**Hand-over after the visit to the spraying dealer**

The customer sells and repairs spraying equipment for contractors. He wants a battery-powered crop-spraying drone that folds for the pickup. He fits his own tank, sets the drone up and repairs it in his workshop. He expects to take 500 a year.

**Work**
- Carries 20 kg of liquid. Take-off mass stays under 55 kg.
- Stays up at least 7 minutes at full load on one pack.
- Sprays at least 4 L/min. The pilot must be able to change the drop size in flight.
- Holds its height over the crop, senses obstacles ahead and gives the pilot a forward view, also at dusk.

**Size**
- Folded: within 950 mm wide, 850 mm long and 850 mm high, standing on its own feet. One person folds and opens it without tools.
- Open, with rotors turning: within a 2.4 m square.

**What it must take**
- His tank weighs 2.1 kg empty and drops in from above through a clear opening of 236 x 176 mm. Its lugs take four M6 screws, 274 mm apart across the drone and 112 mm along it. It hangs 350 mm below the lugs, and its bottom must clear the ground by 120 mm.
- His packs are 14-cell, 51.8 V, 20 Ah, 186 x 92 x 194 mm and 7.2 kg, with a sprung bolt beside the handle. They are changed between flights without tools.

**Surroundings**
- Chemical mist, dust and stubble, with a gentle rinse at the end of each day.
- A damaged arm must be replaceable with ordinary hand tools.

**Our side**
We are a small metalworking and plastics shop. We have no carbon-fibre work, and assembly is by hand.

**Design reasoning**

## What the air has to carry

I estimate 24.7 kg with battery. Metal arms and plates could bring that to 27.4 kg, so I size for the heavier case: 27.4 + 2.1 + 20 = 49.5 kg. With four rotors, each lifts 49.5 x 9.81 / 4 = 121 N. I take 2 g for manoeuvres and 3 g for a hard landing.

## Choices that set the layout

| Question | Chosen | Rejected, and why |
|---|---|---|
| Rotors | Four, 880 mm | Six of 720 mm have the same disc area and might survive a motor failure, but add two arms to fold and lock |
| Body | Two plates with beams between | A moulded shell needs a large tool and still needs metal at the arm roots |
| Fold pins | Rolled 22° from upright | With upright pins, front and rear tubes lie at one height. They are 589 mm long with roots about 435 mm apart, so they collide |
| Arm lock | Screwed collar | A side latch is quicker, but doesn't wedge the joint all round |
| Spray | Spinning disc under each rotor | Pressure nozzles tie drop size to flow |

## Rotor diameter between two motor limits

The disc area is 0.608 m², so ideal hover power is 1.10 kW per rotor. At an estimated 77 % blade efficiency that is 1.43 kW, or 3.9 N m at about 3,500 rpm. The motor is rated 1,440 W and 4 N m, with 7.6 N m peak.

- A 760 mm propeller would need 1.43 x 880 / 760 = 1.66 kW, which is too much.
- At 1,000 mm and the same blade shape, torque rises with diameter to 4.4 N m, also too much.

The margin at 880 mm is thin. Doubling thrust needs 7.8 N m at about 4,950 rpm. The motor peaks at 7.6 N m and turns only 5,180 rpm unloaded at 51.8 V, so at full load the rotors fall short of 2 g. I keep 2 g as the structural load. The motor must give way to one that delivers 7.8 N m at 4,950 rpm from a loaded pack, with a reserve for its own added mass and for blades that fall below the estimated 77 %; its size and winding have to be worked out, along with what its mass and peak current cost in flight time and wiring. I keep 880 mm with it: a 760 mm propeller would draw 4 x 1,660 / 51.8 = 128 A, so that 80 % of 20 Ah lasts only 7.5 minutes before drive losses, and one of 1,000 mm would need 2 x 4.4 = 8.8 N m for 2 g.

A 0.09 kg blade with its centre near 0.2 m pulls 0.09 x 0.2 x 366² = 2.4 kN. It turns on a steel bush held by both hub and strap. Bearing pressure is 2,400 / (11.8 x 8) = 25 MPa in hover, and at most double that in manoeuvres. The bolt tightens on the bush, while a wave washer sets the folding friction.

## Getting four arms past each other

Each arm swings 127°. The rolled pins make the front tubes rise and the rear tubes drop, so the folded tubes run parallel, 172 mm apart in height. Lined holders on the side beams grip them.

The front atomizers hang in the rear arms' way, so the front arms open first. The stalks are rubber because the rear ones must bend round the front legs.

## A joint that carries the arm

Hover puts 121 x 0.547 = 66 N m on the fold, or 133 N m at 2 g. The forged stub ends in a half shell that receives the arm's sleeve. The collar screws over both, and its 10° cone wedges them together and drives the sleeve's nose into a conical seat. The pin has clearance in the sleeve and carries nothing in flight.

The collar travels 49.5 mm. It turns on a 6 mm pitch thread and can be pushed along the tube once off it. An O-ring drags on the tube against loosening.

The arm tube is 40 x 1.5 mm. At the sleeve's mouth it sees 121 x 469 / 1,683 mm³ = 34 MPa, or 68 MPa at 2 g.

## A frame built round the tank

The plates are 3 mm thick and 60 mm apart. Clamp blocks fill that depth, so arm moments enter the plates edgewise. The opening is 236 x 176 mm, with M6 clinch nuts beside it and rubber pads under the lugs.

The lugs sit 493 mm above ground, so the tank clears it by 143 mm. The battery drops into a cradle behind the tank, and its bolt catches under the top plate.

Each leg tube is 20 x 1.5 mm. In a 3 g landing a foot takes 364 N. Even with no help from the crossbar, the lever at the body mount is 158 mm, giving at most 364 x 158 / 375 mm³ = 153 MPa.

## From tank to drops

A 5 L/min diaphragm pump feeds four discs through 8 mm hoses and 6 mm tails. A 2 mm orifice at each disc evens the flow, and a check valve stops drips.

At 12,000 rpm the disc's edge moves at 44 m/s. Accelerating 1.25 L/min to that speed takes 0.0208 x 0.035² x 1,257 = 0.032 N m before air and seal drag, against 0.05 N m rated. At 3 bar the pump does 25 W of hydraulic work from a 60 W drive.

## How the pieces are made

| Pieces | Material | Process and what it asks |
|---|---|---|
| Plates, pod lids, pump plate, radar clamps | Aluminium 6061-T6 | Laser: flat outlines |
| Arm and root tubes, crossbars, legs | Aluminium 6061-T6 | Sawn; legs bent soft, then aged |
| Beams, tube clamps, pump rail, atomizer housings | Aluminium 6063-T6 | Sawn lengths: constant section |
| Stubs | Aluminium 7075-T6 | Forged with 3° draft, then machined |
| Hubs, straps | Aluminium 7075-T6 | Milled from flat bar |
| Sleeves, pods, controller housings, motor bases and bells, leg mounts | Aluminium A380 | Die-cast, with draft; fits machined |
| Hangers, cheeks, radar bracket | Aluminium 5052-H32 | Laser-cut, one bend |
| Pins, shafts, bushes | Stainless steel 303 | Turned |
| Bearing spacers | Aluminium 6061-T6 | Turned from tube |
| Blades, collars, trays, cradle, arm holders, stalk brackets, tee clamps, atomizer caps and shrouds | PA6-GF30 | Moulded: draft and even walls |
| Covers, nose panel, lid caps | ASA | Moulded |
| Lamp lenses | PC | Moulded |
| Spray discs; friction washers | Acetal | Moulded; laser-cut |
| Stalks, liners; tank pads | EPDM | Pressed; die-cut |
| Clips, cover gaskets | Foam | Cut from sheet or strip |
| Power and hub boards | FR4 | Etched, assembled, coated |

At 500 aircraft, parts used once per arm reach 2,000 a year, which supports casting and moulding tools. Forgings and die-castings must be bought in if our shop can't make them.

Motor stators and rotor cans, bearings, speed controllers, pump, flow meter, sensors, camera and fittings are bought.

## Current, compass and boards

Hover takes 4 x 1,430 / 51.8 = 110 A before drive losses. Battery leads are 25 mm². A 16 mm² pair runs forward with plus and minus together, so that their fields largely cancel. The compass stands on a 66 mm mast.

Arm leads run inside the tubes and hoses outside. Boards are coated, speed controllers and disc drivers are potted, and the cradle floor has drain slots.

## Building and repairing it

Cradle, legs, stubs, beams and boards go on the bottom plate before the top plate closes it. Crossbars, pump, sensors and covers follow, then the bench-built arms, atomizers and propellers. The covers come off again to plug in the arms' leads. The battery goes in last.

To change an arm, the fitter removes the canopy, and for a rear arm the tail cover too, unplugs the leads, frees the hose and draws the hinge pin. The 25 mm pod hole and the tubes pass the power plug.

## Check against the brief

| Target | Verdict |
|---|---|
| 20 kg of liquid | Missed until the stronger motors are worked out: lift falls short of 2 g, and hover takes 3.9 of the rated 4 N m |
| Take-off under 55 kg | Not shown yet: 46.8 to 49.5 kg, plus what the stronger motors add, which must be worked out and stay under 55 - 49.5 = 5.5 kg; to be weighed |
| Folded 950 x 850 x 850 mm | Met: about 862 x 768 x 752 mm |
| Open within 2.4 m | Met: about 2.16 x 2.06 m |
| Tank fit, 120 mm clearance | Clearance met: 493 - 350 = 143 mm. Opening and screw spacing are as asked, but the opening's corners are rounded to 20 mm; if the customer's tank has sharper ones, they must be recut, and the hose at the front left corner and the cable bushing at the rear right one moved clear |
| Customer's battery, changed without tools | Size met: 187 x 93 mm inside the cradle for 186 x 92 mm. The customer must still tell us where the pack's connector and bolt sit and what current it may give |
| 7 minutes | To be tested; 80 % of 20 Ah at 110 A gives 8.7 min before drive losses, the power for spraying and the stronger motors' added mass, so the margin is thin |
| 4 L/min, drop size changed in flight | To be tested; pump rated 5 L/min, and the speed command to the discs is still to be proved |
| Height, obstacles, view at dusk | Equipment fitted: two radars and a camera with lamps; to be tested |
| Folding by one person without tools | To be tested; the collars need about 5 N m by hand |
| Mist, dust and rinse | To be tested; motors have open slots, so sealed bearings and coated windings and magnets must first be specified |
| Arm change with hand tools | To be tested; a rear arm's signal lead must be drawn through both crossbeams |

Several weak spots stay open. Losing one rotor loses the aircraft, so the flight controller must be set not to arm without a flight fence, and the customer has yet to say whether he can work within one. The pilot draws the fence for each field over ground cleared of people, set in from the edge by the distance the drone covers while it brakes or falls. Flight tests over empty ground must give that distance. The collar has no separate safety catch, so the stub joint and the O-ring's hold need proof and vibration tests. Each collar must also get a sprung catch that holds it wherever it comes tight and opens by hand. That need is missed so far: the catch's teeth, its spring and a seat that leaves the arm free to fold have to be worked out. Blade fatigue and the compass's error in hover also need testing. There is no stop button: the radio disarms the motors, and the battery's switch or its removal cuts the power. How the motors stop on the ground if the radio link fails has to be settled before release.

The model that follows doesn't yet have the stronger motors or the collar catches. Both hold up the drone's release: they must be fitted and tested, and the flight fence set and tested, before you fly it for work.

design.py (build123d, millimetres) builds the pieces and their assembly, and ends with product, the parts list, where each made piece names the folder of its shop programs. Its other words: bodies: what moves as one, the first standing still; joins: how the copies of a body hold; joints: a tree, each at 0 in the pose drawn; stops: copies that meet at the end of a range; cables: drawn only; order: each copy with the way it comes from, and how far; show: about six seconds of the product at work; carries: the load of its use; yearly: how many are made in a year; spec: the ratings, loads, sizes and flows of such a product; drives: what moves each axis; tools: tool points with their payload; balances: it walks, flies, swims or balances. Part 1 of 4:

FILE: design.py
"""Folding four-rotor crop sprayer of the 20 L class, folded on its skids, with battery and without tank."""

from collections import defaultdict, namedtuple
from functools import cache
from math import atan2, cos, degrees, radians, sin, tan

from build123d import *


CUT, ASIDE = Mode.SUBTRACT, Mode.PRIVATE
X, Y, Z = Vector(1, 0, 0), Vector(0, 1, 0), Vector(0, 0, 1)
SIDES = (1, -1)
HANDS = {1: "right", -1: "left"}
CORNERS = {"front right": (1, -1), "front left": (-1, -1), "rear left": (-1, 1), "rear right": (1, 1)}

# Standard parts
PITCH = {3: 0.5, 4: 0.7, 5: 0.8, 6: 1.0}
CLEAR = {3: 3.4, 4: 4.5, 5: 5.2, 6: 6.2}
CAP_HEAD = {3: (5.5, 2.5), 4: (7, 3)}  # ISO 4762: head, key
BUTTON_HEAD = {3: (5.7, 1.65, 2), 4: (7.6, 2.2, 2.5), 6: (10.5, 3.3, 4)}  # ISO 7380: head, height, key
LOCK_NUT = {3: (5.5, 2.4, 4), 4: (7, 3.2, 5), 5: (8, 4.7, 6.2)}  # ISO 10511: flats, hexagon, height
TAPPING_D, TAPPING_PILOT, TAPPING_CLEAR = 2.9, 2.3, 3.2
WALL, DRAFT, CAST_DRAFT = 2.5, 1, 2
INSIDE_R = 1.5  # where moulded walls meet
SHUT_OFF = 4  # the lean of steps in a parting line
SHEET, BEND_R = 2, 2

# Frame: two plates with beams and tube clamps between them
PLATE_T, BEAM_W, BEAM_H, BEAM_WALL = 3, 20, 60, 2
EDGE_BREAK = 0.3  # round the plates' outlines and openings, on both faces
AXIS_Z = 455
FLOOR_Z, CEILING_Z = AXIS_Z - BEAM_H / 2, AXIS_Z + BEAM_H / 2
BELLY_Z, DECK_Z = FLOOR_Z - PLATE_T, CEILING_Z + PLATE_T
FRAME_HALF, BELLY_END, DECK_END = 168, 262, 280
SIDE_BEAM_X, SIDE_BEAM_HALF, SIDE_BOLTS_Y = FRAME_HALF - BEAM_W / 2, 147, (-70, 0, 70)
CROSSBEAM_Y, CROSSBEAM_HALF, CROSS_BOLTS_X = (-126, 76), 140, (-90, 90)
DUCT_X, DUCT_D, DUCT_UP, SIGNAL_DUCT_D, SIGNAL_DUCT_UP = 124, 25, 14, 10, -20  # cable ways through the crossbeams
BAY_HALF, BAY_Y = 118, (-112, 64)  # the tank's waist
TANK_BOLT_X, TANK_BOLT_SPAN, TANK_PAD, CLINCH_HOLE = 137, 112, (26, 140, 5), 8.7  # four M6 screws draw the tank's lugs down on rubber pads
TANK_PAD_CORNER, TANK_PAD_HOLE = 5, 8
CLAMP_X, CLAMP_L, CLAMP_HALF, CLAMP_GAP = -68, 64, 29, 0.5
CLAMP_SCREWS = [(along, across) for along in (26, -26) for across in (24.5, -24.5)]
ROOT_TUBE_X, ROOT_TUBE_WALL = (-102, -8), 4

# Fold: x runs along the open arm from the pin, y toward the pin, z along the pin
STUB_AT, SWEEP, ROLL, FOLD = (221, 237), 40, 22, 127
PIN_Y, PIN_D, PIN_PLAY = 29, 6, 0.04
KNUCKLE_HOLE = 6.5  # the locked sleeve draws home in its conical seat, and the pin carries nothing in flight
TUBE_D, TUBE_WALL, TUBE_X, BOND = 40, 1.5, (-1, 588), 0.1
STUB_D, STUB_X, STUB_RING_D, STUB_RING_END, SEAT_D = 52, (-36, 64), 53.5, -26, 43.5
SHELL_X, SHELL_EDGE_Y, SHELL_FILLET, LUG_FOOT_Y, FORGE_STOCK, FORGE_DRAFT = 0.7, -0.5, 5, 20.5, 1, 3
SHELL_ROOT_R = 15  # the shell's edges carry the arm's moment, and run out into the ring in this radius
KNUCKLE_GAP_X, KNUCKLE_GAP_Y, KNUCKLE_GAP_HALF, KNUCKLE_GAP_R = -7, 14, 13.8, 3
FORK_IN, FORK_OUT, LUG_R, THRUST_WASHER = 14, 21, 6.5, (6.4, 12, 1.6)
SLEEVE_D, SLEEVE_X, SLEEVE_MOUTH, SLEEVE_PIN_X, KNUCKLE_HALF = 43, (-6, 78), 34, 56, 12.3
NOSE_CONE, LAND_D, LAND_X, BEAD_X, CAST_STOCK = 15, SEAT_D - 0.04, (46, 66), 70, 0.4
WEDGE, WEDGE_X = 10, 54  # one cone runs over the shell's tip and the sleeve's bead
WEDGE_BITE, WEDGE_TAKE_UP = 0.02, 1.5  # the collar stretches so much at 5 N m, and can follow wear so far
THREAD_PITCH, THREAD_H, THREAD_ROOT, THREAD_CREST, THREAD_PLAY = 6, 1.5, 3, 2.2, 0.2
STUB_THREADS_X, THREAD_BAND_X = (21, 27, 33), (18, 36)
COLLAR_RIB_HALF, COLLAR_RIB_POINT = 60, 20  # two whole turns, whose ribs end in points at each seam
COLLAR_X, COLLAR_L, COLLAR_R, COLLAR_WAIST, COLLAR_TAIL_PLAY = 70, 72, 30.4, 46, 0.2
LOCK_TURNS = 8.25  # from run back to tight; the last two and a half are on the thread
LOCKED_X = COLLAR_X - LOCK_TURNS * THREAD_PITCH
DRAG_RING_AT, DRAG_RING_CORD, DRAG_GROOVE = 65.5, 1.5, (2.2, 1.3)  # an O-ring drags on the tube, so that the collar can't walk
COLLAR_FLANGE_T, COLLAR_BOLT_EDGE = 4.5, 3.7
COLLAR_CORING = [(52.5, 54.5, 24.6), (44.5, 48.5, 26.5), (38.5, 40.5, 27)]  # grooves in the cone keep the wall even: from, to, radius
COLLAR_FLANGES = [((4, 51), 33.5, (10, 36, 45)), ((54, 62), 30.3, (58,))]  # from and to, radius of the bolts, their places
HOLDER_X, HOLDER_T, HOLDER_HALF, HOLDER_FOOT, HOLDER_BOLT, HOLDER_RIB = 334, 16, 27, 4.5, 19, 2.8
LINER_T, LINER_WRAP, JAW_WALL = 2, 210, 11
TIES_X, TIE_W, HOSE_DROP = (COLLAR_X + COLLAR_L, 398), 4.5, 35

# Pod and motor: the origin is on the tube's axis under the motor
MOTOR_X = 547
POD_X, POD_D, POD_GROOVES_X, SADDLE_Z = (-43, 45), 46, (-22, 22), 24
EAR_Z, EAR_IN, EAR_OUT, PINCH_X, PINCH_Z = -38, 2.3, 8.7, (-34, 0, 34), -30
KEEPERS_X, POD_PIN_X, POD_PIN_D = (0, 31), 12, 3  # two dowels set each motor upright on the open arm
SADDLE_SCREWS = [(x, y) for x in (-33, 33) for y in (-16, 16)]
LEAD_X, LEAD_HOLE, LEAD_HOLE_DEPTH = 22, 25, 14  # the XT90 plug passes; one bushing lines tub, clamp and tube
TUB_X, TUB_HALF, TUB_TOP, LID_T = (-75, 46), 30, 44, 4
TUB_SCREWS, TUB_SEAT_Z = [(x, y) for x in (-61, 32) for y in (-26, 26)], SADDLE_Z - 1.2
SPRAY_LEAD_AT, SPRAY_LEAD_HOLE, TUB_RIBS_X, SERVICE_PLUG_Z = (-52, 16), 10, range(-40, 26, 7), 33
PHASE_X, PHASE_PITCH, PHASE_PLUG = -37, 5.5, (19, 8)  # the motor plugs itself into the controller as the lid comes down
CONTROLLER_X, CONTROLLER_SCREWS, CONTROLLER_BOSS_H, CONTROLLER_LEAD_Z = (-68, 3), [(-62, -12), (-6, 12)], 8, 32
LID_CAP_X, LID_CAP_SIZE, BREATHER_D = -63.5, (19, 38, 12), 3
BASE_Z = TUB_TOP + LID_T
BASE_SCREWS = [(x, y) for x in (-15, 15) for y in (-15, 15)]
SHAFT_D, SHAFT_PRESS, BEARING_D, BEARING_W, BEARING_SPLIT = 12, 0.03, 28, 8, 17.1  # bearing 6001
TOWER_D, TOWER_BORE, TOWER_LIP_Z, STATOR_Z, STATOR_D = 36, 27.99, 78, 58, 94
MOTOR_D, CAN_BORE, CAN_Z, BELL_TOP, BELL_SLOTS, BASE_VENTS = 104, 100, (57, 83), 95, 16, 12
SPIGOT_L, PRELOAD_GAP = 4.5, 1  # a wave washer under the bell preloads the bearings and takes up the lengths' scatter
HUB_T, HUB_W, HUB_SCREWS, SHAFT_HEAD_D = 5, 28, [(x, y) for x in (-10, 10) for y in (-10, 10)], 15
BLADE_BOLT_Y, ROOT_D, ROOT_T, FRICTION_T, STRAP_T, STRAP_RIB = 35, 34, 8, 1, 2.5, (57, 5, 2)
BUSH_D, BUSH_PRESS, BUSH_PLAY, BUSH_HEAD = 12, 0.04, 0.2, (14, 0.8)  # hub and strap hold the bush, and it takes the blade's pull
ROOT_WEB, EYE_D, EYE_RIBS, EYE_RIB_W, FRICTION_D = 5.9, 18, 8, 1.4, 24  # the eye and its ribs carry the friction washers
BUSH_SPIGOT_D, SPRING_GAP = 8.5, 0.8  # the bolt pulls the strap up solid on the bush's shoulder; a wave washer sets the friction
BLADE_Z = BELL_TOP + HUB_T + SPRING_GAP + FRICTION_T + ROOT_T / 2
STRAP_Z = BLADE_Z + ROOT_T / 2 + FRICTION_T
TOE_IN = 3.3
SPREAD, BLADE_SWING = 90 + TOE_IN, 206
# from the bolt, chord, thickness, pitch angle, droop
BLADE_ROWS = [(7, 27, 5.7, 0, 1.15), (21, 30, 5.7, 2, 1.15), (35, 44, 5.8, 10, 1.2), (52, 61, 5.9, 16, 1.5), (76, 69, 5.8, 18, 2), (108, 70, 5.5, 17, 3), (150, 64, 5.3, 14, 4),
              (198, 55, 4.9, 12, 5.5), (250, 46, 4.5, 10, 7.5), (302, 37, 3.9, 9, 9.5), (328, 33, 3.5, 8.5, 10.5), (354, 29, 3.1, 8, 11.5), (380, 25, 2.7, 7.5, 12.5),
              (405, 21, 2.2, 7, 13.5)]
AIRFOIL = [(0.02, 0.36), (0.1, 0.78), (0.3, 1), (0.55, 0.85), (0.8, 0.5)]  # share of the chord, share of the thickness
TRAILING_EDGE = 0.9
LENS_D, LENS_H, LAMP_DEPTH = 44, 14, 5.5
CLIP_T, CLIP_GRIP, CLIP_SLOT = 18, 37, (96, 20, 95)
CLIP_THROAT = 30  # firm EVA foam, 100 kg/m3: the tube snaps through the throat
CLIP_AWAY, CLIP_PULL = 420, [(150, -28), (300, -46)]  # pulled sideways off the tube, a clip turns the rotor until the blades slip out
CLIP_AT = {"front right": (242, 20), "front left": (256, 0), "rear left": (258, 0), "rear right": (258, 0)}  # along and across the tube

# Atomizer, in the pod's coordinates
BRACKET_SIZE, BRACKET_Z, SOCKET_Z, SKIRT_D = (58, 42), -52, -70, 40
BRACKET_SCREWS = [(x, y) for x in (-24, 24) for y in (-5.5, 5.5)]
STALK_D, STALK_BORE, STALK_BOLTS_Z = 22, 12, (-61, -144)
SPRAY_PLUG_AT, SPRAY_PLUG_L = (-41, 33, EAR_Z - 7), 28
STALK_BEND_Z, STALK_BEND = -92, 65  # the rubber stalk gives way: the rear ones are bent round the front legs
STALK_LEAN, STALK_LEAN_AXIS = 11, 210
TAIL_BOW_X, TAIL_BOW_Y, TAIL_BOW_Z = -6, 37, (-105, -131)  # a rear hose's tail bows beside the stalk, with the length for that bend
CAP_Z, CAP_NECK_D, CAP_TOP, FINS_Z = -152, 28, -137, (-181, -156)
FINS_D, FINS, FIN_H, FIN_BAND, SPINNER_D, SPINNER_SHAFT = 42, 30, 1, (39.8, 3), 28, 4
TIE_ROD_R, TIE_ROD_ANGLES = 17.2, (0, 130, 230)
INLET_Z, NECK_R, SHROUD_Z, SHROUD_D, RIM_Z = -188.5, 20.5, -195, 88, -206
INLET_WALL, INLET_THREAD = 5, 12  # a nut inside holds the elbow
DISC_D, DISC_Z, DISC_HUB_Z, DISC_TEETH, DISC_VANES = 70, -210, -204, 60, 12  # the spray leaves under the shroud's rim
DISC_RING_R, DISC_STUD_R = 10, 28

# Covers: half plans from the end of the body to the cross wall, as (x, distance from the middle, radius)
COVER_BASE_Z, COVER_DRAFT, COVER_EDGE_R = 420, 1.5, 6
NOSE_Y, CANOPY_WALL_Y, TAIL_WALL_Y, COVER_HALF, TAIL_TOP = 331, 114, 194, 171, 534
COVER_PLAN = [(56, NOSE_Y, 150), (116, 325, 25), (148, 299, 40), (COVER_HALF, 251, 45)]
# y, crown height, half width and height of the ridge's foot, height at the side
ROOF_ROWS = [(-345, 511, 67, 476, 460), (-325, 523, 66, 488, 473), (-305, 535, 65, 501, 486), (-285, 547, 64, 514, 497), (-265, 559, 63, 527, 504),
             (-245, 570, 62, 539, 507), (-225, 575, 61, 546, 508), *[(y, 576, 60, 548, 508) for y in range(-205, -100, 20)]]
CROWN_HALF, ROOF_HALF = 44, 180
CHIN_LINE = [(345, 442), (321, 441, 30), (298, 432, 60), (270, FLOOR_Z + 3, 60)]  # the seam between cover and tray
TRAY_T, TRAY_END, TRAY_SCREWS = 3, 238, [(x, -251) for x in (-125, -55, 55, 125)]
TOWERS, TOWER_TOP = [(-98, -291), (98, -291)], 493
CANOPY_WELLS, TAIL_WELLS = [(-143, -142), (143, -142)], [(-140, -222), (140, -222)]
PANEL_W, PANEL_H, PANEL_T, PANEL_Z, PANEL_PEGS = 86, 69, 3.5, 441, [(-25, 32), (25, 32)]
GASKET, GASKET_CORNER, GASKET_SQUEEZE = (250, 8, 3), 2, 1

# Landing gear
LEG_D, LEG_WALL, LEG_BEND_R, LEG_LEAN, LEG_RAKE = 20, 1.5, 50, 15, 28.4
SKID_X, SKID_HALF, FOOT_D, FOOT_BORE, FOOT_TOP_Z, FOOT_RUN = 253, 358, 36, 19, 112, 105
CROSSBAR_D, CROSSBAR_WALL, CROSSBAR_Z, CROSSBAR_SHORT = 18, 1.5, 242, 21
MOUNT_T, MOUNT_D, MOUNT_SEAT, MOUNT_L, MOUNT_BOLT_Z = 4, 27, 10, 40, 28
MOUNT_SCREWS = [(0, 20), (0, -20), (-24, 0)]
TEE_WALL, TEE_GAP, TEE_L, TEE_BAND, TEE_EAR_T = 3, 0.3, 46, 22, 4.5
TEE_BOLTS = [(18, TEE_EAR_T), (-17, 12.5), (-36, 12.5)]  # along the crossbar, height of the seat

# Battery and electrics
CRADLE_Y, CRADLE_SIZE, CRADLE_Z, CRADLE_FLANGE = 142, (192, 98), 293, 3
CRADLE_OPENING = [size + 7.5 for size in CRADLE_SIZE]  # clears the round under the flange
CRADLE_SCREWS = [(x, y) for x in (-106, 106) for y in (-39, -13, 13, 39)]
CRADLE_WINDOWS = [(x, z, 46, h) for x in (-58, 0, 58) for z, h in ((326, 48), (369, 16), (400, 22))]
CRADLE_DRAIN, CRADLE_DRAINS = (24, 5), [(sx * 36, sy * 43.5) for sx in SIDES for sy in SIDES]  # slots under the pack's edges let water out beside the socket
BATTERY_SIZE, BATTERY_PLAY, SPLASH_WALL_HALF = (186, 92, 194), 1, 72
LATCH_W, LATCH_T, LATCH_OUT, LATCH_TRAVEL = 60, 9, 4.5, 5.5  # a sprung bolt beside the handle shoots under the top plate
SOCKET_SIZE, SOCKET_Y, SOCKET_SCREW_X = (44, 20, 22), 34, 28
BOARD_T, SPACER_H = 1.6, 10
BOARD_Z = FLOOR_Z + SPACER_H
POWER_BOARD, POWER_Y, POWER_HOLES = (130, 44), 219, [(x, y) for x in (-59, 59) for y in (-15, 15)]
PIN_ROWS = {"Terminal post": (1, 0, 6.5), "Arm plug": (2, 11, 4.6), "Accessory plug": (2, 5, 1.8)}  # pins, pitch, hole
POSTS, ARM_PLUGS, AUX_PLUGS = [(-14, -12), (14, -12)], [(-43, 0), (43, 0)], [(-29, -2), (29, -2)]
POST_D, POST_H, LUG_T, BATTERY_LUG_L, FEEDER_LUG_L, FEEDER_ANGLE = 13, 11, 2, 18, 24, 35
HUB_BOARD, HUB_Y, HUB_HOLES = (140, 34), -159, [(-64, 9), (64, 9)]
HUB_PLUGS = {"radar": (-60, -11, -90), "height": (-46, -11, -90), "meter": (-32, -11, -90), "camera": (38, -11, -90), "pump": (60, -11, -90),
             "controller": (30, 8, 0), "supply": (-30, 8, 180)}
SLOT_LEADS = {**{name: (HUB_PLUGS[name][0], d) for name, d in (("radar", 4), ("height", 4), ("meter", 3), ("camera", 3), ("pump", 3))},
              "pump power": (AUX_PLUGS[1][0], 4), "video": (45, 3), "right aerial": (53, 2), "left aerial": (-53, 2)}  # place and size
SLOT_Y, SLOT_SIZE, LEAD_PORT_D, BUSHING_T, BUSHING_BARB, BUSHING_PRESS = -189, (136, 14), 16, 1.4, 0.8, 0.4
AVIONICS = {"Flight controller": ((0, -180), (45, 72, 20)), "Power module": ((-101, -205), (34, 54, 15)), "Receiver": ((101, -205), (34, 50, 13))}
ARM_SOCKETS_Y, VIDEO_SOCKET_Y, SOCKET_UP, LEAD_PLUG = {-1: -163, 1: -175}, -199, 7, (7, 2, 6)  # plug: across, in its socket, out of it
MAST_Y, MAST_H, MAST_FOOT, MAST_SCREW_X, COMPASS_SIZE = -134, 66, 3.2, 30, (50, 34, 14)  # the compass stands as far from the currents as the canopy allows
AERIAL_AT, AERIAL_L, AERIAL_STUD = (185, -178), 146, 2.9

# Under the nose
RAIL_Y, RAIL_Z, RAIL_SIZE, HANGER_X = -209, 392, (270, 12, 14), 87
HANGER_W, HANGER_FOOT, ANGLE_SCREWS = 22, 12, [(-7, -5), (-7, 5)]
PUMP_AT, PORT_Z, PUMP_FOOT_Z = (0, -260, 340), 6, 372
PUMP_PILLARS = [(x, y) for x in (-38, 38) for y in (-232, -180)]
PLATE_PILLARS, RAIL_SCREWS_X = [(-24, -160), (24, -160)], (-22, 22)
ELBOW_X, METER_SLOPE, METER_AT = -90, 48, 112
CAMERA_BOLT, CAMERA_LUG, CHEEK_W = (0, -251, 382), 24, 20
CAMERA_PIVOT, CAMERA_RANGE = (0, -289, 369), (-10, 45)  # it tilts about its own middle, and looks down past the pump
RADAR_BRACKET_AT, RADAR_BEND, RADAR_PLATE, RADAR_SHELF = (0, -283, 194), 106, (70, 104), 80
RADAR_SIZE, RADAR_UP, RADAR_SCREWS = (62, 62, 20), 39, [(u, v) for u in (-22, 22) for v in (-24, 24)]
ALTIMETER_SIZE, ALTIMETER_SCREWS, RADOME, RADOME_SUNK = (62, 78, 20), [(u, v) for u in (-22, 22) for v in (-34, 34)], 54, 1.5
ALTIMETER_AT, RADAR_CLAMP_X, RADAR_CLAMP_T, RADAR_CLAMP_SCREWS = -44, 41, 8, (32, 48)
FRONT_TEE_AT, REAR_TEE_AT, TEE_EYE, TEE_EYE_H = (155, -214), (-112, 222), (0, -11), 16
CROSS_HOSE_Y, CROSS_CLIP_X, HOSE_CLIP_EYE, HOSE_CLIP_FOOT, LEG_TIES_Z = -226, 85, (0, -9.5), 3, (372, 284)
FEED_HOSE_X, FEED_CLIPS_Y = -126, (-52, 18)  # the rear arms' hose runs outside the tank's bay
HOSE_Z = BELLY_Z - TEE_EYE_H / 2


# ---------------------------------------------------------------- places

def stub_place(sx, sy, rolled=True):
    """The open arm's axes at a corner: z along the pin, or upright if not rolled."""
    along = Vector(sx * cos(radians(SWEEP)), sy * sin(radians(SWEEP)), 0)
    aside = Vector(sx * sin(radians(SWEEP)), -sy * cos(radians(SWEEP)), 0)
    to_pin = aside * cos(radians(ROLL)) - Z * sy * sin(radians(ROLL))
    return Plane((sx * STUB_AT[0], sy * STUB_AT[1], AXIS_Z), along, along.cross(to_pin) if rolled else Z).location


def sleeve_place(sx, sy):
    return stub_place(sx, sy) * Pos(0, PIN_Y) * Rot(0, 0, FOLD) * Pos(0, -PIN_Y)


def arm_place(sx, sy):
    """The folded arm: x along the tube, z along the motor."""
    return sleeve_place(sx, sy) * stub_place(sx, sy).inverse() * stub_place(sx, sy, False)


def pod_place(sx, sy):
    return arm_place(sx, sy) * Pos(MOTOR_X, 0)


def stalk_place(sx, sy):
    if sy < 0:
        return pod_place(sx, sy)
    u, v = polar(1, STALK_LEAN_AXIS)
    return pod_place(sx, sy) * Location((0, 0, STALK_BOLTS_Z[0]), (sx * u, v, 0), STALK_LEAN) * Pos(0, 0, -STALK_BOLTS_Z[0])


def point(place, *p):
    return (place * Pos(*p)).position


def way(place, v):
    return point(place, *v) - place.position


def facing(at, up):
    return Plane(Vector(at), z_dir=Vector(up)).location


def polar(r, angle):
    return r * cos(radians(angle)), r * sin(radians(angle))


def leg_way(sx, sy):
    """Down along a leg."""
    steep, raked = polar(1, LEG_RAKE)
    return Vector(sx * steep * sin(radians(LEG_LEAN)), sy * raked, -steep * cos(radians(LEG_LEAN)))


def leg_point(sx, sy, z):
    return Vector(sx * SKID_X, sy * SKID_HALF, FOOT_D / 2) + leg_way(sx, sy) * ((z - FOOT_D / 2) / leg_way(sx, sy).Z)


def leg_place(sx):
    """x along the skid, y up between the legs."""
    return Rot(0, 0, 90 - 90 * sx) * Pos(SKID_X, 0, FOOT_D / 2) * Rot(0, -LEG_LEAN, 0) * Plane.YZ.location


def leg_tie_place(z):
    """On the front left leg: x toward the radars' leads."""
    down, aside = leg_way(-1, -1), Vector(3, -4, 0)
    return Plane(leg_point(-1, -1, z), aside - down * aside.dot(down), down).location


def mount_place(sx, sy):
    down = leg_way(sx, sy)
    return Plane(leg_point(sx, sy, BELLY_Z), Z - down * down.Z, down).location


def holder_place(sx, sy):
    """On the side beam, square to the folded tube: x outward, y toward the tube."""
    tube, along = point(arm_place(sx, sy), HOLDER_X, 0, 0), way(arm_place(sx, sy), X)
    rise = Vector(0, -along.Z, along.Y).normalized()
    foot = (sx * FRAME_HALF, tube.Y - (tube.Z - AXIS_Z) * rise.Y / rise.Z, AXIS_Z)
    return Plane(foot, X * sx, (X * sx).cross(rise)).location


def flange_place(angle):
    """The flange of a sheet angle whose foot lies on z = 0, toward -x."""
    return Pos(0, 0, BEND_R + SHEET) * Rot(0, -angle, 0) * Pos(0, 0, -BEND_R - SHEET)


LEG_L = (leg_point(1, 1, BELLY_Z) - leg_point(1, 1, FOOT_D / 2)).length - MOUNT_SEAT
CROSSBAR_HALF = round(leg_point(1, 1, CROSSBAR_Z).X - CROSSBAR_SHORT)
MOUNT_FLANGE = Rot(0, -leg_way(1, 1).get_angle(-Z), 0)
TEE_ANGLE = leg_way(1, 1).get_angle(X)
JAW_AT = point(holder_place(1, -1).inverse() * arm_place(1, -1), HOLDER_X, 0, 0)
JAW_OPENS = way(holder_place(1, -1).inverse() * sleeve_place(1, -1), -Y)
JAW = Pos(JAW_AT.X, JAW_AT.Y) * Rot(0, 0, degrees(atan2(JAW_OPENS.Y, JAW_OPENS.X)))
RADAR_BRACKET = Pos(RADAR_BRACKET_AT) * Rot(0, 0, -90)
RADAR_FACE = RADAR_BRACKET * flange_place(RADAR_BEND)
RADAR_CLAMP = RADAR_FACE * Pos(0, 0, SHEET) * Rot(90, 0, 0)
RADAR_EYE = point(RADAR_CLAMP.inverse(), 0, leg_point(1, -1, CROSSBAR_Z).Y, CROSSBAR_Z)
PANEL = Pos(0, -NOSE_Y, COVER_BASE_Z) * Rot(90 - COVER_DRAFT, 0, 0) * Pos(0, PANEL_Z - COVER_BASE_Z)
ENDS = {-1: Location(), 1: Rot(0, 0, 180)}  # nose and tail

CLAMP_BOLTS = [tuple(point(stub_place(*c, False), CLAMP_X + along, across, 0))[:2] for c in CORNERS.values() for along, across in CLAMP_SCREWS]
BEAM_BOLTS = [(s * SIDE_BEAM_X, y) for s in SIDES for y in SIDE_BOLTS_Y] + [(x, y) for x in CROSS_BOLTS_X for y in CROSSBEAM_Y]
MOUNT_BOLTS = [tuple(point(mount_place(*c) * MOUNT_FLANGE, *p, 0))[:2] for c in CORNERS.values() for p in MOUNT_SCREWS]
LONG_MOUNT_BOLTS = [p for p in MOUNT_BOLTS if abs(p[0]) > FRAME_HALF - BEAM_W]
HOSE_TEES = [Pos(*FRONT_TEE_AT, HOSE_Z) * Rot(180, 0, 0), Pos(-FRONT_TEE_AT[0], FRONT_TEE_AT[1], HOSE_Z), Pos(*REAR_TEE_AT, HOSE_Z) * Rot(180, 0, 0)]
TEE_SCREWS = [tuple(point(at, *TEE_EYE, 0))[:2] for at in HOSE_TEES]
AERIALS = [(s * AERIAL_AT[0], AERIAL_AT[1]) for s in SIDES]
HOSE_CLIPS = ([Pos(s * CROSS_CLIP_X, CROSS_HOSE_Y, HOSE_Z) for s in SIDES] + [Pos(FEED_HOSE_X, y, HOSE_Z) * Rot(0, 0, -90) for y in FEED_CLIPS_Y]
              + [Pos(CROSS_CLIP_X, REAR_TEE_AT[1], HOSE_Z)])
HOSE_CLIP_SCREWS = [tuple(point(at, *HOSE_CLIP_EYE, 0))[:2] for at in HOSE_CLIPS]
TANK_PADS = [(s * TANK_BOLT_X, sum(BAY_Y) / 2) for s in SIDES]
TANK_BOLTS = [(x, y + s * TANK_BOLT_SPAN / 2) for x, y in TANK_PADS for s in SIDES]
POST_Y = POWER_Y - POSTS[0][1]
LEAD_PORTS = [(x, POST_Y + BATTERY_LUG_L) for x, _ in POSTS]
MAST_SCREWS = [(s * MAST_SCREW_X, MAST_Y) for s in SIDES]

# ---------------------------------------------------------------- drilled holes

Drilled = namedtuple("Drilled", "at along d depth kind", defaults=["plain"])  # kind: plain, reamed, tapped (through) or blind (tapped)
TAP_RUN_OUT = 2  # pitches of drilled hole under a blind thread

STUB_SCREWS = [(-31, -Y, STUB_RING_D / 2), (-20, -Y, STUB_D / 2), (-31, Z, STUB_RING_D / 2), (-31, -Z, STUB_RING_D / 2)]
ROLLED_Y, ROLLED_Z = ([v.rotate(Axis.X, s * ROLL) for s in SIDES] for v in (Y, Z))
HOLES = {
    "bottom plate": [Drilled((*at, PLATE_T), -Z, 3, PLATE_T, "tapped") for at in [(x, s * y) for x, y in TRAY_SCREWS for s in SIDES] + TEE_SCREWS + HOSE_CLIP_SCREWS + AERIALS],
    "top plate": [Drilled((x, y, PLATE_T), -Z, 3, PLATE_T, "tapped") for x, y in CANOPY_WELLS + [(x, -y) for x, y in TAIL_WELLS] + MAST_SCREWS],
    **{f"{side} beam": [Drilled((x - sx * SIDE_BEAM_X, y, BEAM_H / 2), -Z, CLEAR[4], BEAM_H) for x, y in BEAM_BOLTS + LONG_MOUNT_BOLTS if sx * x > CROSSBEAM_HALF]
       + [Drilled(point(Pos(-sx * SIDE_BEAM_X, 0, -AXIS_Z) * holder_place(sx, sy), x, s * HOLDER_BOLT, 0), X * sx * outward, d, BEAM_WALL + 0.5)
          for sy in SIDES for s in SIDES for x, outward, d in ((0, -1, CLEAR[4]), (-BEAM_W, 1, 8))]  # the screws' heads pass the inner wall
       for sx, side in HANDS.items()},
    "crossbeam": [Drilled((x, 0, BEAM_H / 2), -Z, CLEAR[4], BEAM_H) for x in CROSS_BOLTS_X] + [Drilled((DUCT_X, BEAM_W / 2, DUCT_UP), -Y, DUCT_D, BEAM_W)]
    + [Drilled((s * DUCT_X, BEAM_W / 2, SIGNAL_DUCT_UP), -Y, SIGNAL_DUCT_D, BEAM_W) for s in SIDES],
    "tube clamp": [Drilled((across, BEAM_H / 2, along), -Y, CLEAR[4], BEAM_H / 2) for along, across in CLAMP_SCREWS] + [Drilled((0, BEAM_H / 2, 0), -Y, 4.1, 11)],
    "root tube": [Drilled(X * x + out * TUBE_D / 2, -out, 4, ROOT_TUBE_WALL + 0.5, "tapped") for x, out, _ in STUB_SCREWS]
    + [Drilled(X * CLAMP_X + out * TUBE_D / 2, -out, 4.1, TUBE_D) for out in ROLLED_Z],
    "stub": [Drilled((0, PIN_Y, FORK_OUT), -Z, PIN_D, 2 * FORK_OUT, "reamed")] + [Drilled(X * x + out * r, -out, CLEAR[4], 7) for x, out, r in STUB_SCREWS],
    "root sleeve": [Drilled((0, PIN_Y, KNUCKLE_HALF), -Z, KNUCKLE_HOLE, 2 * KNUCKLE_HALF), Drilled((SLEEVE_PIN_X, LAND_D / 2, 0), -Y, 4.1, LAND_D)],
    "arm tube": [Drilled(X * SLEEVE_PIN_X + out * TUBE_D / 2, -out, 4.1, TUBE_D) for out in ROLLED_Y] + [Drilled((MOTOR_X + LEAD_X, 0, TUBE_D / 2), -Z, LEAD_HOLE, 8)]
    + [Drilled((MOTOR_X + x, TUBE_D / 2, 0), -Y, CLEAR[3], TUBE_D) for x in KEEPERS_X] + [Drilled((MOTOR_X + POD_PIN_X, TUBE_D / 2, 0), -Y, POD_PIN_D + 0.1, TUBE_D)],
    "arm holder": [Drilled((0, s * HOLDER_BOLT, 0), X, CLEAR[4], HOLDER_FOOT) for s in SIDES],
    "pod clamp": [Drilled((x, y, SADDLE_Z), -Z, 3, 6.3, "blind") for x, y in SADDLE_SCREWS] + [Drilled((x, y, EAR_Z), Z, 3, 7, "blind") for x, y in BRACKET_SCREWS]
    + [Drilled((x, EAR_OUT + 0.5, PINCH_Z), -Y, CLEAR[4], 2 * EAR_OUT + 1) for x in PINCH_X]
    + [Drilled((x, s * POD_D / 2, 0), Y * -s, 3, 3.5, "tapped") for x in KEEPERS_X for s in SIDES]
    + [Drilled((POD_PIN_X, s * POD_D / 2, 0), Y * -s, POD_PIN_D, 3.5, "reamed") for s in SIDES],
    "controller housing": [Drilled((x, y, SADDLE_Z + WALL + CONTROLLER_BOSS_H), -Z, 3, 6.5, "blind") for x, y in CONTROLLER_SCREWS]
    + [Drilled((TUB_X[0], 0, SERVICE_PLUG_Z), X, 3, 5.5, "tapped")],
    "lid cap": [Drilled((0, LID_CAP_SIZE[1] / 2, LID_CAP_SIZE[2] / 2), -Y, BREATHER_D, LID_CAP_SIZE[1])],
    "pod lid": [Drilled((x, y, LID_T), -Z, 3, LID_T, "tapped") for x, y in TUB_SCREWS],
    "motor base": [Drilled((x, y, BASE_Z), Z, 4, STATOR_Z - BASE_Z, "tapped") for x, y in BASE_SCREWS],
    "motor bell": [Drilled((x, y, BELL_TOP), -Z, 4, 8, "tapped") for x, y in HUB_SCREWS],
    "propeller hub": [Drilled((0, s * BLADE_BOLT_Y, HUB_T), -Z, BUSH_D, HUB_T, "reamed") for s in SIDES] + [Drilled((x, y, HUB_T), -Z, CLEAR[4], HUB_T) for x, y in HUB_SCREWS],
    "stalk bracket": [Drilled((0, SKIRT_D / 2, STALK_BOLTS_Z[0]), -Y, CLEAR[3], SKIRT_D)],
    "atomizer cap": [Drilled((0, CAP_NECK_D / 2, STALK_BOLTS_Z[1]), -Y, CLEAR[3], CAP_NECK_D)],
    "atomizer housing": [Drilled((*polar(TIE_ROD_R, a), FINS_Z[1]), -Z, TAPPING_CLEAR, FINS_Z[1] - FINS_Z[0]) for a in TIE_ROD_ANGLES],
    "atomizer shroud": [Drilled((-NECK_R, 0, INLET_Z), X, CLEAR[5], INLET_WALL)],
    "canopy": [Drilled(point(PANEL, *p, 0), way(PANEL, -Z), 4.2, WALL + 0.5) for p in PANEL_PEGS],
    "leg mount": [Drilled(point(MOUNT_FLANGE, *p, 0), way(MOUNT_FLANGE, Z), CLEAR[4], MOUNT_T) for p in MOUNT_SCREWS]
    + [Drilled((0, MOUNT_D / 2 + 0.5, MOUNT_BOLT_Z), -Y, CLEAR[4], MOUNT_D + 1)],
    "leg": [Drilled(point(at, 0, LEG_D / 2, MOUNT_BOLT_Z), way(at, -Y), CLEAR[4], LEG_D) for at in (leg_place(1).inverse() * mount_place(1, s) for s in SIDES)],
    "crossbar": [Drilled((s * (leg_point(1, 1, CROSSBAR_Z).X + TEE_BOLTS[2][0]), 0, CROSSBAR_D / 2), -Z, CLEAR[3], CROSSBAR_D) for s in SIDES],
    "pump rail": [Drilled((s * HANGER_X, -RAIL_SIZE[1] / 2, RAIL_SIZE[2] / 2), Y, CLEAR[4], RAIL_SIZE[1]) for s in SIDES]
    + [Drilled((x, 0, 0), Z, 4, RAIL_SIZE[2], "tapped") for x in RAIL_SCREWS_X],
    "radar clamp": [Drilled((x, 0, RADAR_CLAMP_T / 2), Y, 3, 7.5, "blind") for x in RADAR_CLAMP_SCREWS]
    + [Drilled((RADAR_EYE.X + 7, RADAR_EYE.Y + 18, RADAR_CLAMP_T / 2), -X, CLEAR[3], 14)],
}
HANGERS = [Plane((s * HANGER_X, RAIL_Y + RAIL_SIZE[1] / 2 + BEND_R + SHEET, BELLY_Z), -Y, -Z).location for s in SIDES]
CHEEKS = [Plane((s * (CAMERA_LUG / 2 + BEND_R + SHEET), CAMERA_BOLT[1], BELLY_Z), X * -s, -Z).location for s in SIDES]


# ---------------------------------------------------------------- features

def outline(corners, plane=Plane.XY):
    """A face through corners (u, v) or (u, v, radius)."""
    with BuildSketch(plane) as sketch:
        Polygon(*[c[:2] for c in corners], align=None)
        for u, v, radius in (c for c in corners if len(c) == 3):
            fillet(sketch.vertices().sort_by_distance((u, v, 0))[0], radius)
    return sketch.sketch.face()


def level(z):
    return Plane.XY.offset(z)


def both_sides(half):
    """A half outline and its mirror image in u."""
    return [*half, *[(-c[0], *c[1:]) for c in reversed(half) if c[0]]]


def oblong(u0, u1, v0, v1, radius=0):
    return [(u, v, radius) if radius else (u, v) for u, v in ((u0, v0), (u1, v0), (u1, v1), (u0, v1))]


def centred(width, height, radius=0, at=(0, 0)):
    return oblong(at[0] - width / 2, at[0] + width / 2, at[1] - height / 2, at[1] + height / 2, radius)


def pad(corners, start, end, draft=0, plane=Plane.XY, mode=Mode.ADD):
    """Extrudes an outline from one height to another, narrowing by the draft, or widening if that is negative."""
    face = outline(corners, plane.offset(end if draft < 0 else start))
    if draft < 0:
        start, end, draft = end, start, -draft
        face = Face(face.outer_wire().offset_2d(abs(end - start) * tan(radians(draft)), kind=Kind.INTERSECTION))
    forward = face.normal_at().dot(plane.z_dir) * (end - start) > 0
    return extrude(face if forward else -face, abs(end - start), taper=draft, mode=mode)


def pattern(feature, places, mode=Mode.ADD):
    with Locations(*places):
        add(feature, mode=mode)


def round_about(count, first=0):
    return [Rot(0, 0, first + k * 360 / count) for k in range(count)]


def turn(profile, plane=Plane.XY, arc=360, mode=Mode.ADD):
    """Revolves a profile of (radius, height) about the plane's normal."""
    return revolve(outline(profile, Plane(plane.origin, plane.x_dir, -plane.y_dir)), Axis(plane.origin, plane.z_dir), arc, mode=mode)


def boss(d, start, end, at=(0, 0), draft=0, plane=Plane.XY, mode=Mode.ADD):
    """A round boss, or a cored hole, that narrows from start to end by the draft."""
    tip = d / 2 - abs(end - start) * tan(radians(draft))
    return turn([(0, start), (d / 2, start), (tip, end), (0, end)], Plane(plane.from_local_coords((*at, 0)), plane.x_dir, plane.z_dir), mode=mode)


def edges_at(part, z):
    return [edge for edge in part.edges() if all(abs((edge @ share).Z - z) < 0.01 for share in (0, 0.5, 1))]


def hexagon(flats):
    return [polar(flats / 2 / cos(radians(30)), a) for a in range(0, 360, 60)]


def drill(piece):
    holes = []
    for hole in HOLES[piece]:
        profile = [(0, -0.5), (hole.d / 2, -0.5), (hole.d / 2, hole.depth)]
        if hole.kind == "blind":
            core, floor = (hole.d - PITCH[hole.d]) / 2, hole.depth + TAP_RUN_OUT * PITCH[hole.d]
            profile += [(core, hole.depth), (core, floor), (0, floor + 0.6 * core)]
        else:
            profile += [(0, hole.depth)]
        holes.append(turn(profile, Plane(facing(hole.at, hole.along)), mode=ASIDE))
    add(holes, mode=CUT)


def ring(bore, outside, height):
    with BuildPart() as part:
        turn(oblong(bore / 2, outside / 2, 0, height))
    return part.part


def thread_section(root, crest, x, angle, share=1):
    """The lock's trapezoidal thread about x, at an angle from -y; share is how much of it stands."""
    out, sunk, top = (-Y).rotate(Axis.X, angle), root + (root - crest) / 4, root + (crest - root) * share
    foot, head = share * (THREAD_ROOT + (THREAD_ROOT - THREAD_CREST) / 4) / 2, share * THREAD_CREST / 2
    return outline([(sunk, -foot), (top, -head), (top, head), (sunk, foot)], Plane((x + THREAD_PITCH * angle / 360, 0, 0), out, out.cross(X)))


def thread_ribs(root, crest, places, half, pointed=0):
    """Part turns that reach so many degrees each way, and run out to points over a further angle."""
    for x in places:
        loft([thread_section(root, crest, x, angle) for angle in range(-half, half + 1, 10)])
        for s in SIDES if pointed else ():
            loft([thread_section(root, crest, x, s * (half + pointed * k / 2), 1 - 0.4 * k) for k in range(3)])


def sheet_angle(foot, flange, width, angle, corner, foot_corner=3):
    """A sheet with one bend: the foot toward -x, the flange rising from x = 0."""
    half = width / 2
    pad([(0, -half), (0, half), (-foot, half, foot_corner), (-foot, -half, foot_corner)], 0, SHEET)
    revolve(outline(oblong(-half, half, 0, SHEET), Plane.YZ), Axis((0, 0, BEND_R + SHEET), -Y), angle)
    pad([(0, half), (0, -half), (flange, -half, corner), (flange, half, corner)], 0, SHEET, plane=Plane(flange_place(angle)))


def pierce(d, places, thickness, plane=Plane.XY):
    with BuildSketch(plane) as holes:
        with Locations(*places):
            Circle(d / 2)
    extrude(holes.sketch, thickness, mode=CUT)


# ---------------------------------------------------------------- frame

def plate_outline(end):
    ear = stub_place(1, 1, False)
    tips = [(*tuple(point(ear, CLAMP_X + CLAMP_L / 2 - 0.5, s * (CLAMP_HALF + 1), 0))[:2], 3) for s in (-1, 1)]
    quarter = [(FRAME_HALF, SIDE_BEAM_HALF + 2, 10), *tips, (160, 236, 4), (145, end, 15)]
    return both_sides([(x, -y, r) for x, y, r in reversed(quarter)] + quarter)


def frame_plate(end, battery_opening):
    pad(plate_outline(end), 0, PLATE_T)
    pad(oblong(-BAY_HALF, BAY_HALF, *BAY_Y, 20), 0, PLATE_T, mode=CUT)
    pad(centred(*battery_opening, 6, (0, CRADLE_Y)), 0, PLATE_T, mode=CUT)
    pierce(CLEAR[4], CLAMP_BOLTS + BEAM_BOLTS + LONG_MOUNT_BOLTS, PLATE_T)


def bottom_plate_blank():
    small = [point(at, *p, 0) for at in HANGERS + CHEEKS for p in ANGLE_SCREWS]
    with BuildPart() as plate:
        frame_plate(BELLY_END, CRADLE_OPENING)
        pierce(CLEAR[4], [p for p in MOUNT_BOLTS if p not in LONG_MOUNT_BOLTS] + [(x, CRADLE_Y + y) for x, y in CRADLE_SCREWS] + PLATE_PILLARS, PLATE_T)
        pierce(CLEAR[3], [(p.X, p.Y) for p in small] + [(x, s * POWER_Y + y) for x, y in POWER_HOLES for s in SIDES] + [(x, HUB_Y + y) for x, y in HUB_HOLES], PLATE_T)
        pierce(LEAD_PORT_D, LEAD_PORTS, PLATE_T)  # battery leads
        pad(centred(*SLOT_SIZE, 5, (0, SLOT_Y)), 0, PLATE_T, mode=CUT)  # sensor and pump leads
    return plate.part


def drilled(blank, piece):
    with BuildPart() as part:
        add(blank)
        drill(piece)
    return part.part


def make_bottom_plate():
    return drilled(bottom_plate_blank(), "bottom plate")


def top_plate_blank():
    with BuildPart() as plate:
        frame_plate(DECK_END, (BATTERY_SIZE[0] + BATTERY_PLAY, BATTERY_SIZE[1] + BATTERY_PLAY))
        pierce(CLINCH_HOLE, TANK_BOLTS, PLATE_T)
        pierce(12, [(x, -POST_Y) for x, _ in POSTS], PLATE_T)  # a driver reaches the front posts
        for s in SIDES:  # hand holes over the boards' plugs and screws
            pad(oblong(s * 25, s * 80, -242, -144, 8), 0, PLATE_T, mode=CUT)
        pad(oblong(-80, 80, 201, 242, 8), 0, PLATE_T, mode=CUT)
    return plate.part


def make_top_plate():
    return drilled(top_plate_blank(), "top plate")


def box_beam(plane, half, piece):
    with BuildPart() as beam:
        with BuildSketch(plane):
            Rectangle(BEAM_W, BEAM_H)
            Rectangle(BEAM_W - 2 * BEAM_WALL, BEAM_H - 2 * BEAM_WALL, mode=CUT)
        extrude(amount=half, both=True)
        drill(piece)
    return beam.part


def make_right_beam():
    return box_beam(Plane.XZ, SIDE_BEAM_HALF, "right beam")


def make_left_beam():
    return box_beam(Plane.XZ, SIDE_BEAM_HALF, "left beam")


def make_crossbeam():
    return box_beam(Plane.YZ, CROSSBEAM_HALF, "crossbeam")


def tube_clamp_blank():
    """Half of a block that fills the frame's depth, so that the arm's moment goes into the plates edgewise."""
    half = CLAMP_L / 2
    with BuildPart() as clamp:
        pad(both_sides([(CLAMP_HALF, CLAMP_GAP), (CLAMP_HALF, BEAM_H / 2, 1)]), -half, half)
        pierce(TUBE_D, [(0, 0)], CLAMP_L, level(-half))
        for s in SIDES:  # lightening channels
            pad([(s * u, *rest) for u, *rest in ((5, BEAM_H), (20, BEAM_H), (20, 13, 1.5), (13, 20.5, 10), (5, 24, 1.5))], -half, half, mode=CUT)
    return clamp.part


def make_tube_clamp():
    return drilled(tube_clamp_blank(), "tube clamp")


def tube(d, wall, start, end, plane, piece):
    with BuildPart() as part:
        turn(oblong(d / 2 - wall, d / 2, start, end), plane)
        drill(piece)
    return part.part


def make_root_tube():
    return tube(TUBE_D, ROOT_TUBE_WALL, *ROOT_TUBE_X, Plane.YZ, "root tube")


# ---------------------------------------------------------------- fold

def wedge_r(x):
    return STUB_D / 2 - (x - WEDGE_X) * tan(radians(WEDGE))


def nose_x(r):
    """Where the cone of the sleeve's nose, and of its seat, has that radius."""
    return TUBE_X[0] - (SLEEVE_D / 2 - r) / tan(radians(NOSE_CONE))


STUB_BORE = [(SEAT_D / 2 + 0.4, STUB_X[1]), (SEAT_D / 2, STUB_X[1] - 0.4), *((d / 2, nose_x(d / 2)) for d in (SEAT_D, TUBE_D + BOND)), ((TUBE_D + BOND) / 2, STUB_X[0])]
SLEEVE_TURNED = [(wedge_r(SLEEVE_X[1]), SLEEVE_X[1]), (wedge_r(BEAD_X), BEAD_X), (LAND_D / 2, LAND_X[1]), (LAND_D / 2, LAND_X[0] - 2)]


def stub_forging():
    r, (start, end), lug_start = STUB_D / 2, STUB_X, STUB_RING_END + 1.5
    collar, band, beyond = STUB_RING_D / 2 + FORGE_STOCK, r + THREAD_H + FORGE_STOCK, FORGE_STOCK + 30 * tan(radians(FORGE_DRAFT))
    with BuildPart() as stub:
        turn([(0, start - 4), (collar, start - 4), (collar, STUB_RING_END - 2), (r, STUB_RING_END + 0.5), (r, THREAD_BAND_X[0] - 6), (band, THREAD_BAND_X[0] - 1),
              (band, THREAD_BAND_X[1] + 1), (r + FORGE_STOCK, THREAD_BAND_X[1] + 6), (r + FORGE_STOCK, end + 4), (0, end + 4)], Plane.YZ)
        pad([(start - beyond, 0), (start - FORGE_STOCK, -30), (end + FORGE_STOCK, -30), (end + beyond, 0), (end + FORGE_STOCK, 30), (start - FORGE_STOCK, 30)], -30, 30,
            plane=Plane.XZ, mode=Mode.INTERSECT)
        for s in SIDES:
            pad([(lug_start, 8), (LUG_R, 8), (LUG_R, PIN_Y + LUG_R + 3.5, LUG_R), (lug_start, 25, 2)], s * FORK_OUT, 0, -FORGE_DRAFT)
            for pocket in ([(-22, 17.5, 1), (-11, 17.5, 1), (-22, 23.5, 1)], [(-7, 18, 1), (-7, 30, 1), (-18.5, 24.5, 1)]):
                pad(pocket, s * FORK_OUT, s * (FORK_OUT - 2), 5, mode=CUT)
    return stub.part


def make_stub():
    r, (start, end) = STUB_D / 2, STUB_X
    with BuildPart() as stub:
        add(stub_forging())
        turn([(0, start - 5), (0, start), (STUB_RING_D / 2, start), (STUB_RING_D / 2, STUB_RING_END), (r + 5, STUB_RING_END), (r + 5, start - 5)], Plane.YZ, mode=CUT)
        turn([(0, end + 5), (0, end), (wedge_r(end), end), (r, WEDGE_X), (r, THREAD_BAND_X[0] - 6), (r + 5, THREAD_BAND_X[0] - 6), (r + 5, end + 5)], Plane.YZ, mode=CUT)
        thread_ribs(r, r + THREAD_H, STUB_THREADS_X, 90)
        turn([(0, end), *STUB_BORE, (0, start)], Plane.YZ, mode=CUT)
        boss(TUBE_D + BOND + 1, start, start + 1, draft=45, plane=Plane.YZ, mode=CUT)
        pad([(LUG_R, 45), (LUG_R, LUG_FOOT_Y), (SHELL_X, LUG_FOOT_Y, SHELL_FILLET), (SHELL_X, SHELL_EDGE_Y, SHELL_ROOT_R), (end + 1, SHELL_EDGE_Y), (end + 1, 45)],
            -30, 30, mode=CUT)  # leaves the half shell
        pad(oblong(start, 20, PIN_Y - LUG_R, 45), -FORK_IN, FORK_IN, mode=CUT)
        pad(oblong(KNUCKLE_GAP_X, 20, -KNUCKLE_GAP_HALF, KNUCKLE_GAP_HALF, KNUCKLE_GAP_R), -KNUCKLE_GAP_Y, -PIN_Y, plane=Plane.XZ, mode=CUT)
        drill("stub")
    return stub.part


def root_sleeve_casting():
    r, (start, end), mouth = SLEEVE_D / 2, SLEEVE_X, SLEEVE_MOUTH / 2
    with BuildPart() as sleeve:
        turn([(0, start), (r - (TUBE_X[0] - start) * tan(radians(NOSE_CONE)), start), (r, TUBE_X[0]), (r, LAND_X[0] - 1), (LAND_D / 2 + CAST_STOCK, LAND_X[0] + 1),
              *((radius + CAST_STOCK, x) for radius, x in SLEEVE_TURNED[2::-1]), (0, end)], Plane.YZ)
        for s in SIDES:
            pad([(start + 0.2, 15), (8, 15), (8, 20), (5.5, PIN_Y + 6, 5.5), (start + 0.2, PIN_Y + 6, 5.5)], 0, s * KNUCKLE_HALF, CAST_DRAFT)
            boss(PIN_D - 1.6, 0, s * KNUCKLE_HALF, (0, PIN_Y), -CAST_DRAFT, mode=CUT)
        turn([(0, start - 1), (r, start - 1), (r, start), (mouth + 0.2, start, 2), (mouth, TUBE_X[0]), (mouth, TUBE_X[0] + 0.5), (TUBE_D / 2 - 1.8, TUBE_X[0] + 0.5),
              (TUBE_D / 2 - 0.3, end), (0, end)], Plane.YZ, mode=CUT)  # the leads slide over a round mouth
    return sleeve.part

def make_root_sleeve():
    r, end = (TUBE_D + BOND) / 2, SLEEVE_X[1]
    with BuildPart() as sleeve:
        add(root_sleeve_casting())
        turn([(0, TUBE_X[0]), (r, TUBE_X[0]), (r, end - 0.4), (r + 0.4, end), (0, end)], Plane.YZ, mode=CUT)
        turn([*SLEEVE_TURNED, (SLEEVE_D, SLEEVE_TURNED[-1][1]), (SLEEVE_D, end)], Plane.YZ, mode=CUT)
        drill("root sleeve")
    return sleeve.part


PIN_L, PIN_THREAD = 2 * FORK_OUT + 0.3, 10
PIN_PROFILE = [((PIN_D - PIN_PLAY) / 2 - 0.3, PIN_L), ((PIN_D - PIN_PLAY) / 2, PIN_L - 0.3), ((PIN_D - PIN_PLAY) / 2, 0), (5, 0), (5, -2.5)]
HOLES["hinge pin"] = [Drilled((0, 0, PIN_L), -Z, 4, PIN_THREAD, "blind")]


def make_hinge_pin():
    with BuildPart() as pin:
        turn([(0, PIN_L), *PIN_PROFILE, (0, PIN_PROFILE[-1][1])])
        drill("hinge pin")
    return pin.part


def collar_profile():
    """Outside, tail land with the O-ring's groove, cone, plain bore and the thread's root."""
    tail, bore, floor = (TUBE_D + COLLAR_TAIL_PLAY) / 2, STUB_D / 2 + THREAD_PLAY, TUBE_D / 2 + DRAG_GROOVE[1]
    cone_start, cone_end = WEDGE_X - (THREAD_PLAY + WEDGE_BITE) / tan(radians(WEDGE)) - LOCKED_X, SLEEVE_X[1] + WEDGE_TAKE_UP - LOCKED_X
    thread_end, half = THREAD_BAND_X[1] + WEDGE_TAKE_UP - LOCKED_X, DRAG_GROOVE[0] / 2
    on_cone = lambda x: (wedge_r(LOCKED_X + x) - WEDGE_BITE, x)
    grooves = [corner for start, end, r in COLLAR_CORING for corner in (on_cone(end), (r, end - 0.3, 0.5), (r, start + 0.3, 0.5), on_cone(start))]
    return [(bore + THREAD_H + 0.5, 0), (COLLAR_R - 1, 0), (COLLAR_R, 1), (COLLAR_R, COLLAR_WAIST), (26.3, 57), (23.4, COLLAR_L - 1), (22.4, COLLAR_L), (tail, COLLAR_L),
            (tail, DRAG_RING_AT + half), (floor, DRAG_RING_AT + half - 0.1), (floor, DRAG_RING_AT - half + 0.1), (tail, DRAG_RING_AT - half), (tail, cone_end + 0.2),
            on_cone(cone_end), *grooves, (bore, cone_start), (bore, thread_end + 1), (bore + THREAD_H, thread_end), (bore + THREAD_H, 0.8)]


def collar_half(shift):
    """Locked, its ribs bear on the inner flanks of the stub's, and its cone wedges shell and sleeve together and the sleeve's nose into its seat."""
    flank = (THREAD_ROOT + THREAD_CREST) / 2 - THREAD_PLAY * (THREAD_ROOT - THREAD_CREST) / 2 / THREAD_H
    bore = STUB_D / 2 + THREAD_PLAY
    with BuildPart() as half:
        turn(collar_profile(), Plane((0, 0, 0), Z, X), 180)
        for (start, end), r, bolts in COLLAR_FLANGES:
            for s in SIDES:
                inner, outer = s * (r - 5.3), s * (r + COLLAR_BOLT_EDGE)
                pad([(start, inner), (end, inner), (end - 0.3, outer, 3), (start + 0.3, outer, 3)], 0, COLLAR_FLANGE_T, DRAFT, Plane.XZ)
                for x in bolts:
                    boss(CLEAR[3], COLLAR_FLANGE_T, 0, (x, s * r), 0.6, Plane.XZ, CUT)
        thread_ribs(bore + THREAD_H, bore, [x - flank - LOCKED_X + shift for x in STUB_THREADS_X[1:]], COLLAR_RIB_HALF, COLLAR_RIB_POINT)
    return half.part


def make_collar_half_a():
    return collar_half(0)


def make_collar_half_b():
    return collar_half(THREAD_PITCH / 2)


def make_arm_tube():
    return tube(TUBE_D, TUBE_WALL, *TUBE_X, Plane.YZ, "arm tube")


def lattice_window(corners):
    """A window between ribs whose middles join the corners."""
    inner = outline(corners).outer_wire().offset_2d(-HOLDER_RIB / 2, kind=Kind.INTERSECTION)
    return pad([((e @ 0).X, (e @ 0).Y, 1) for e in inner.order_edges()], 0, HOLDER_T / 2, -DRAFT, mode=ASIDE)


def arm_holder_moulding():
    seat, half, rib = TUBE_D / 2 + LINER_T, HOLDER_T / 2, HOLDER_RIB / 2
    out, throat = seat + JAW_WALL, seat * sin(radians(LINER_WRAP / 2))
    on_jaw = lambda x, y, *r: (*tuple(point(JAW, x, y, 0))[:2], *r)
    lower, upper = (Vector(14, -HOLDER_HALF), Vector(on_jaw(-4, -out))), (Vector(0, HOLDER_HALF), Vector(on_jaw(-out, 14)))
    low, high = ([tuple(a + (b - a) * f + (b - a).normalized().cross(Z) * s * rib)[:2] for f in shares]
                 for (a, b), s, shares in ((lower, -1, (0.24, 0.5, 0.73, 0.93, 1)), (upper, 1, (0.1, 0.38, 0.62, 0.82, 1))))
    crossings = [tuple(sum(v) / 4 for v in zip(*low[k:k + 2], *high[k:k + 2])) for k in range(3)]
    cells = [[(HOLDER_FOOT - rib, rib - HOLDER_HALF), (13.3, rib - HOLDER_HALF), low[0], high[0], (HOLDER_FOOT - rib, HOLDER_HALF + 1)],
             [low[0], crossings[0], high[0]], [low[3], high[3], crossings[2]]]
    cells += [[*rail[k:k + 2], crossings[k]] for rail in (low, high) for k in range(3)] + [[crossings[k - 1], low[k], crossings[k], high[k]] for k in (1, 2)]
    fan = [low[4], high[3], high[4], on_jaw(-15.4, out - rib)]
    cells += [[*pair, on_jaw(0, 0)] for pair in zip(fan[1:], fan[2:])] + [[low[4], low[3], high[3], on_jaw(0, 0)]]
    with BuildPart() as windows:
        add([lattice_window(cell) for cell in cells])
        for s, back in ((1, -13), (-1, -1.5)):
            pad([on_jaw(x, s * y, 1) for x, y in ((0.7 * back, seat), (13, seat + 4), (13, out - 2 * rib), (back, out - 2 * rib))], 0, half, -DRAFT)
        boss(2 * (seat + HOLDER_RIB), 0, half, draft=DRAFT, plane=Plane(JAW), mode=CUT)
    with BuildPart() as holder:
        pad([(0, -HOLDER_HALF), (*tuple(lower[0])[:2], 3), (*tuple(lower[1])[:2], 4), on_jaw(16, -out, 2), on_jaw(16, -throat - 3, 1), on_jaw(8, -throat), on_jaw(0, -throat),
             on_jaw(0, throat), on_jaw(8, throat), on_jaw(16, throat + 3, 1), on_jaw(16, out, 2), on_jaw(-16, out, 4), (*tuple(upper[1])[:2], 10), (0, HOLDER_HALF)], 0, half, DRAFT)
        boss(2 * seat, 0, half, draft=-0.6, plane=Plane(JAW), mode=CUT)
        add(windows.part, mode=CUT)
        mirror(about=Plane.XY)
    return holder.part


def make_arm_holder():
    return drilled(arm_holder_moulding(), "arm holder")


def make_holder_liner():
    with BuildPart() as liner:
        turn(oblong(TUBE_D / 2 - 0.2, TUBE_D / 2 + LINER_T, 1 - HOLDER_T / 2, HOLDER_T / 2 - 1), Plane(Rot(0, 0, 180 - LINER_WRAP / 2)), LINER_WRAP)
    return liner.part


# ---------------------------------------------------------------- pod, motor and propeller

POD_CORE = [(TUBE_D / 2 - 0.3, POD_X[0]), (TUBE_D / 2 - 1.4, 0), (TUBE_D / 2 - 0.3, POD_X[1])]
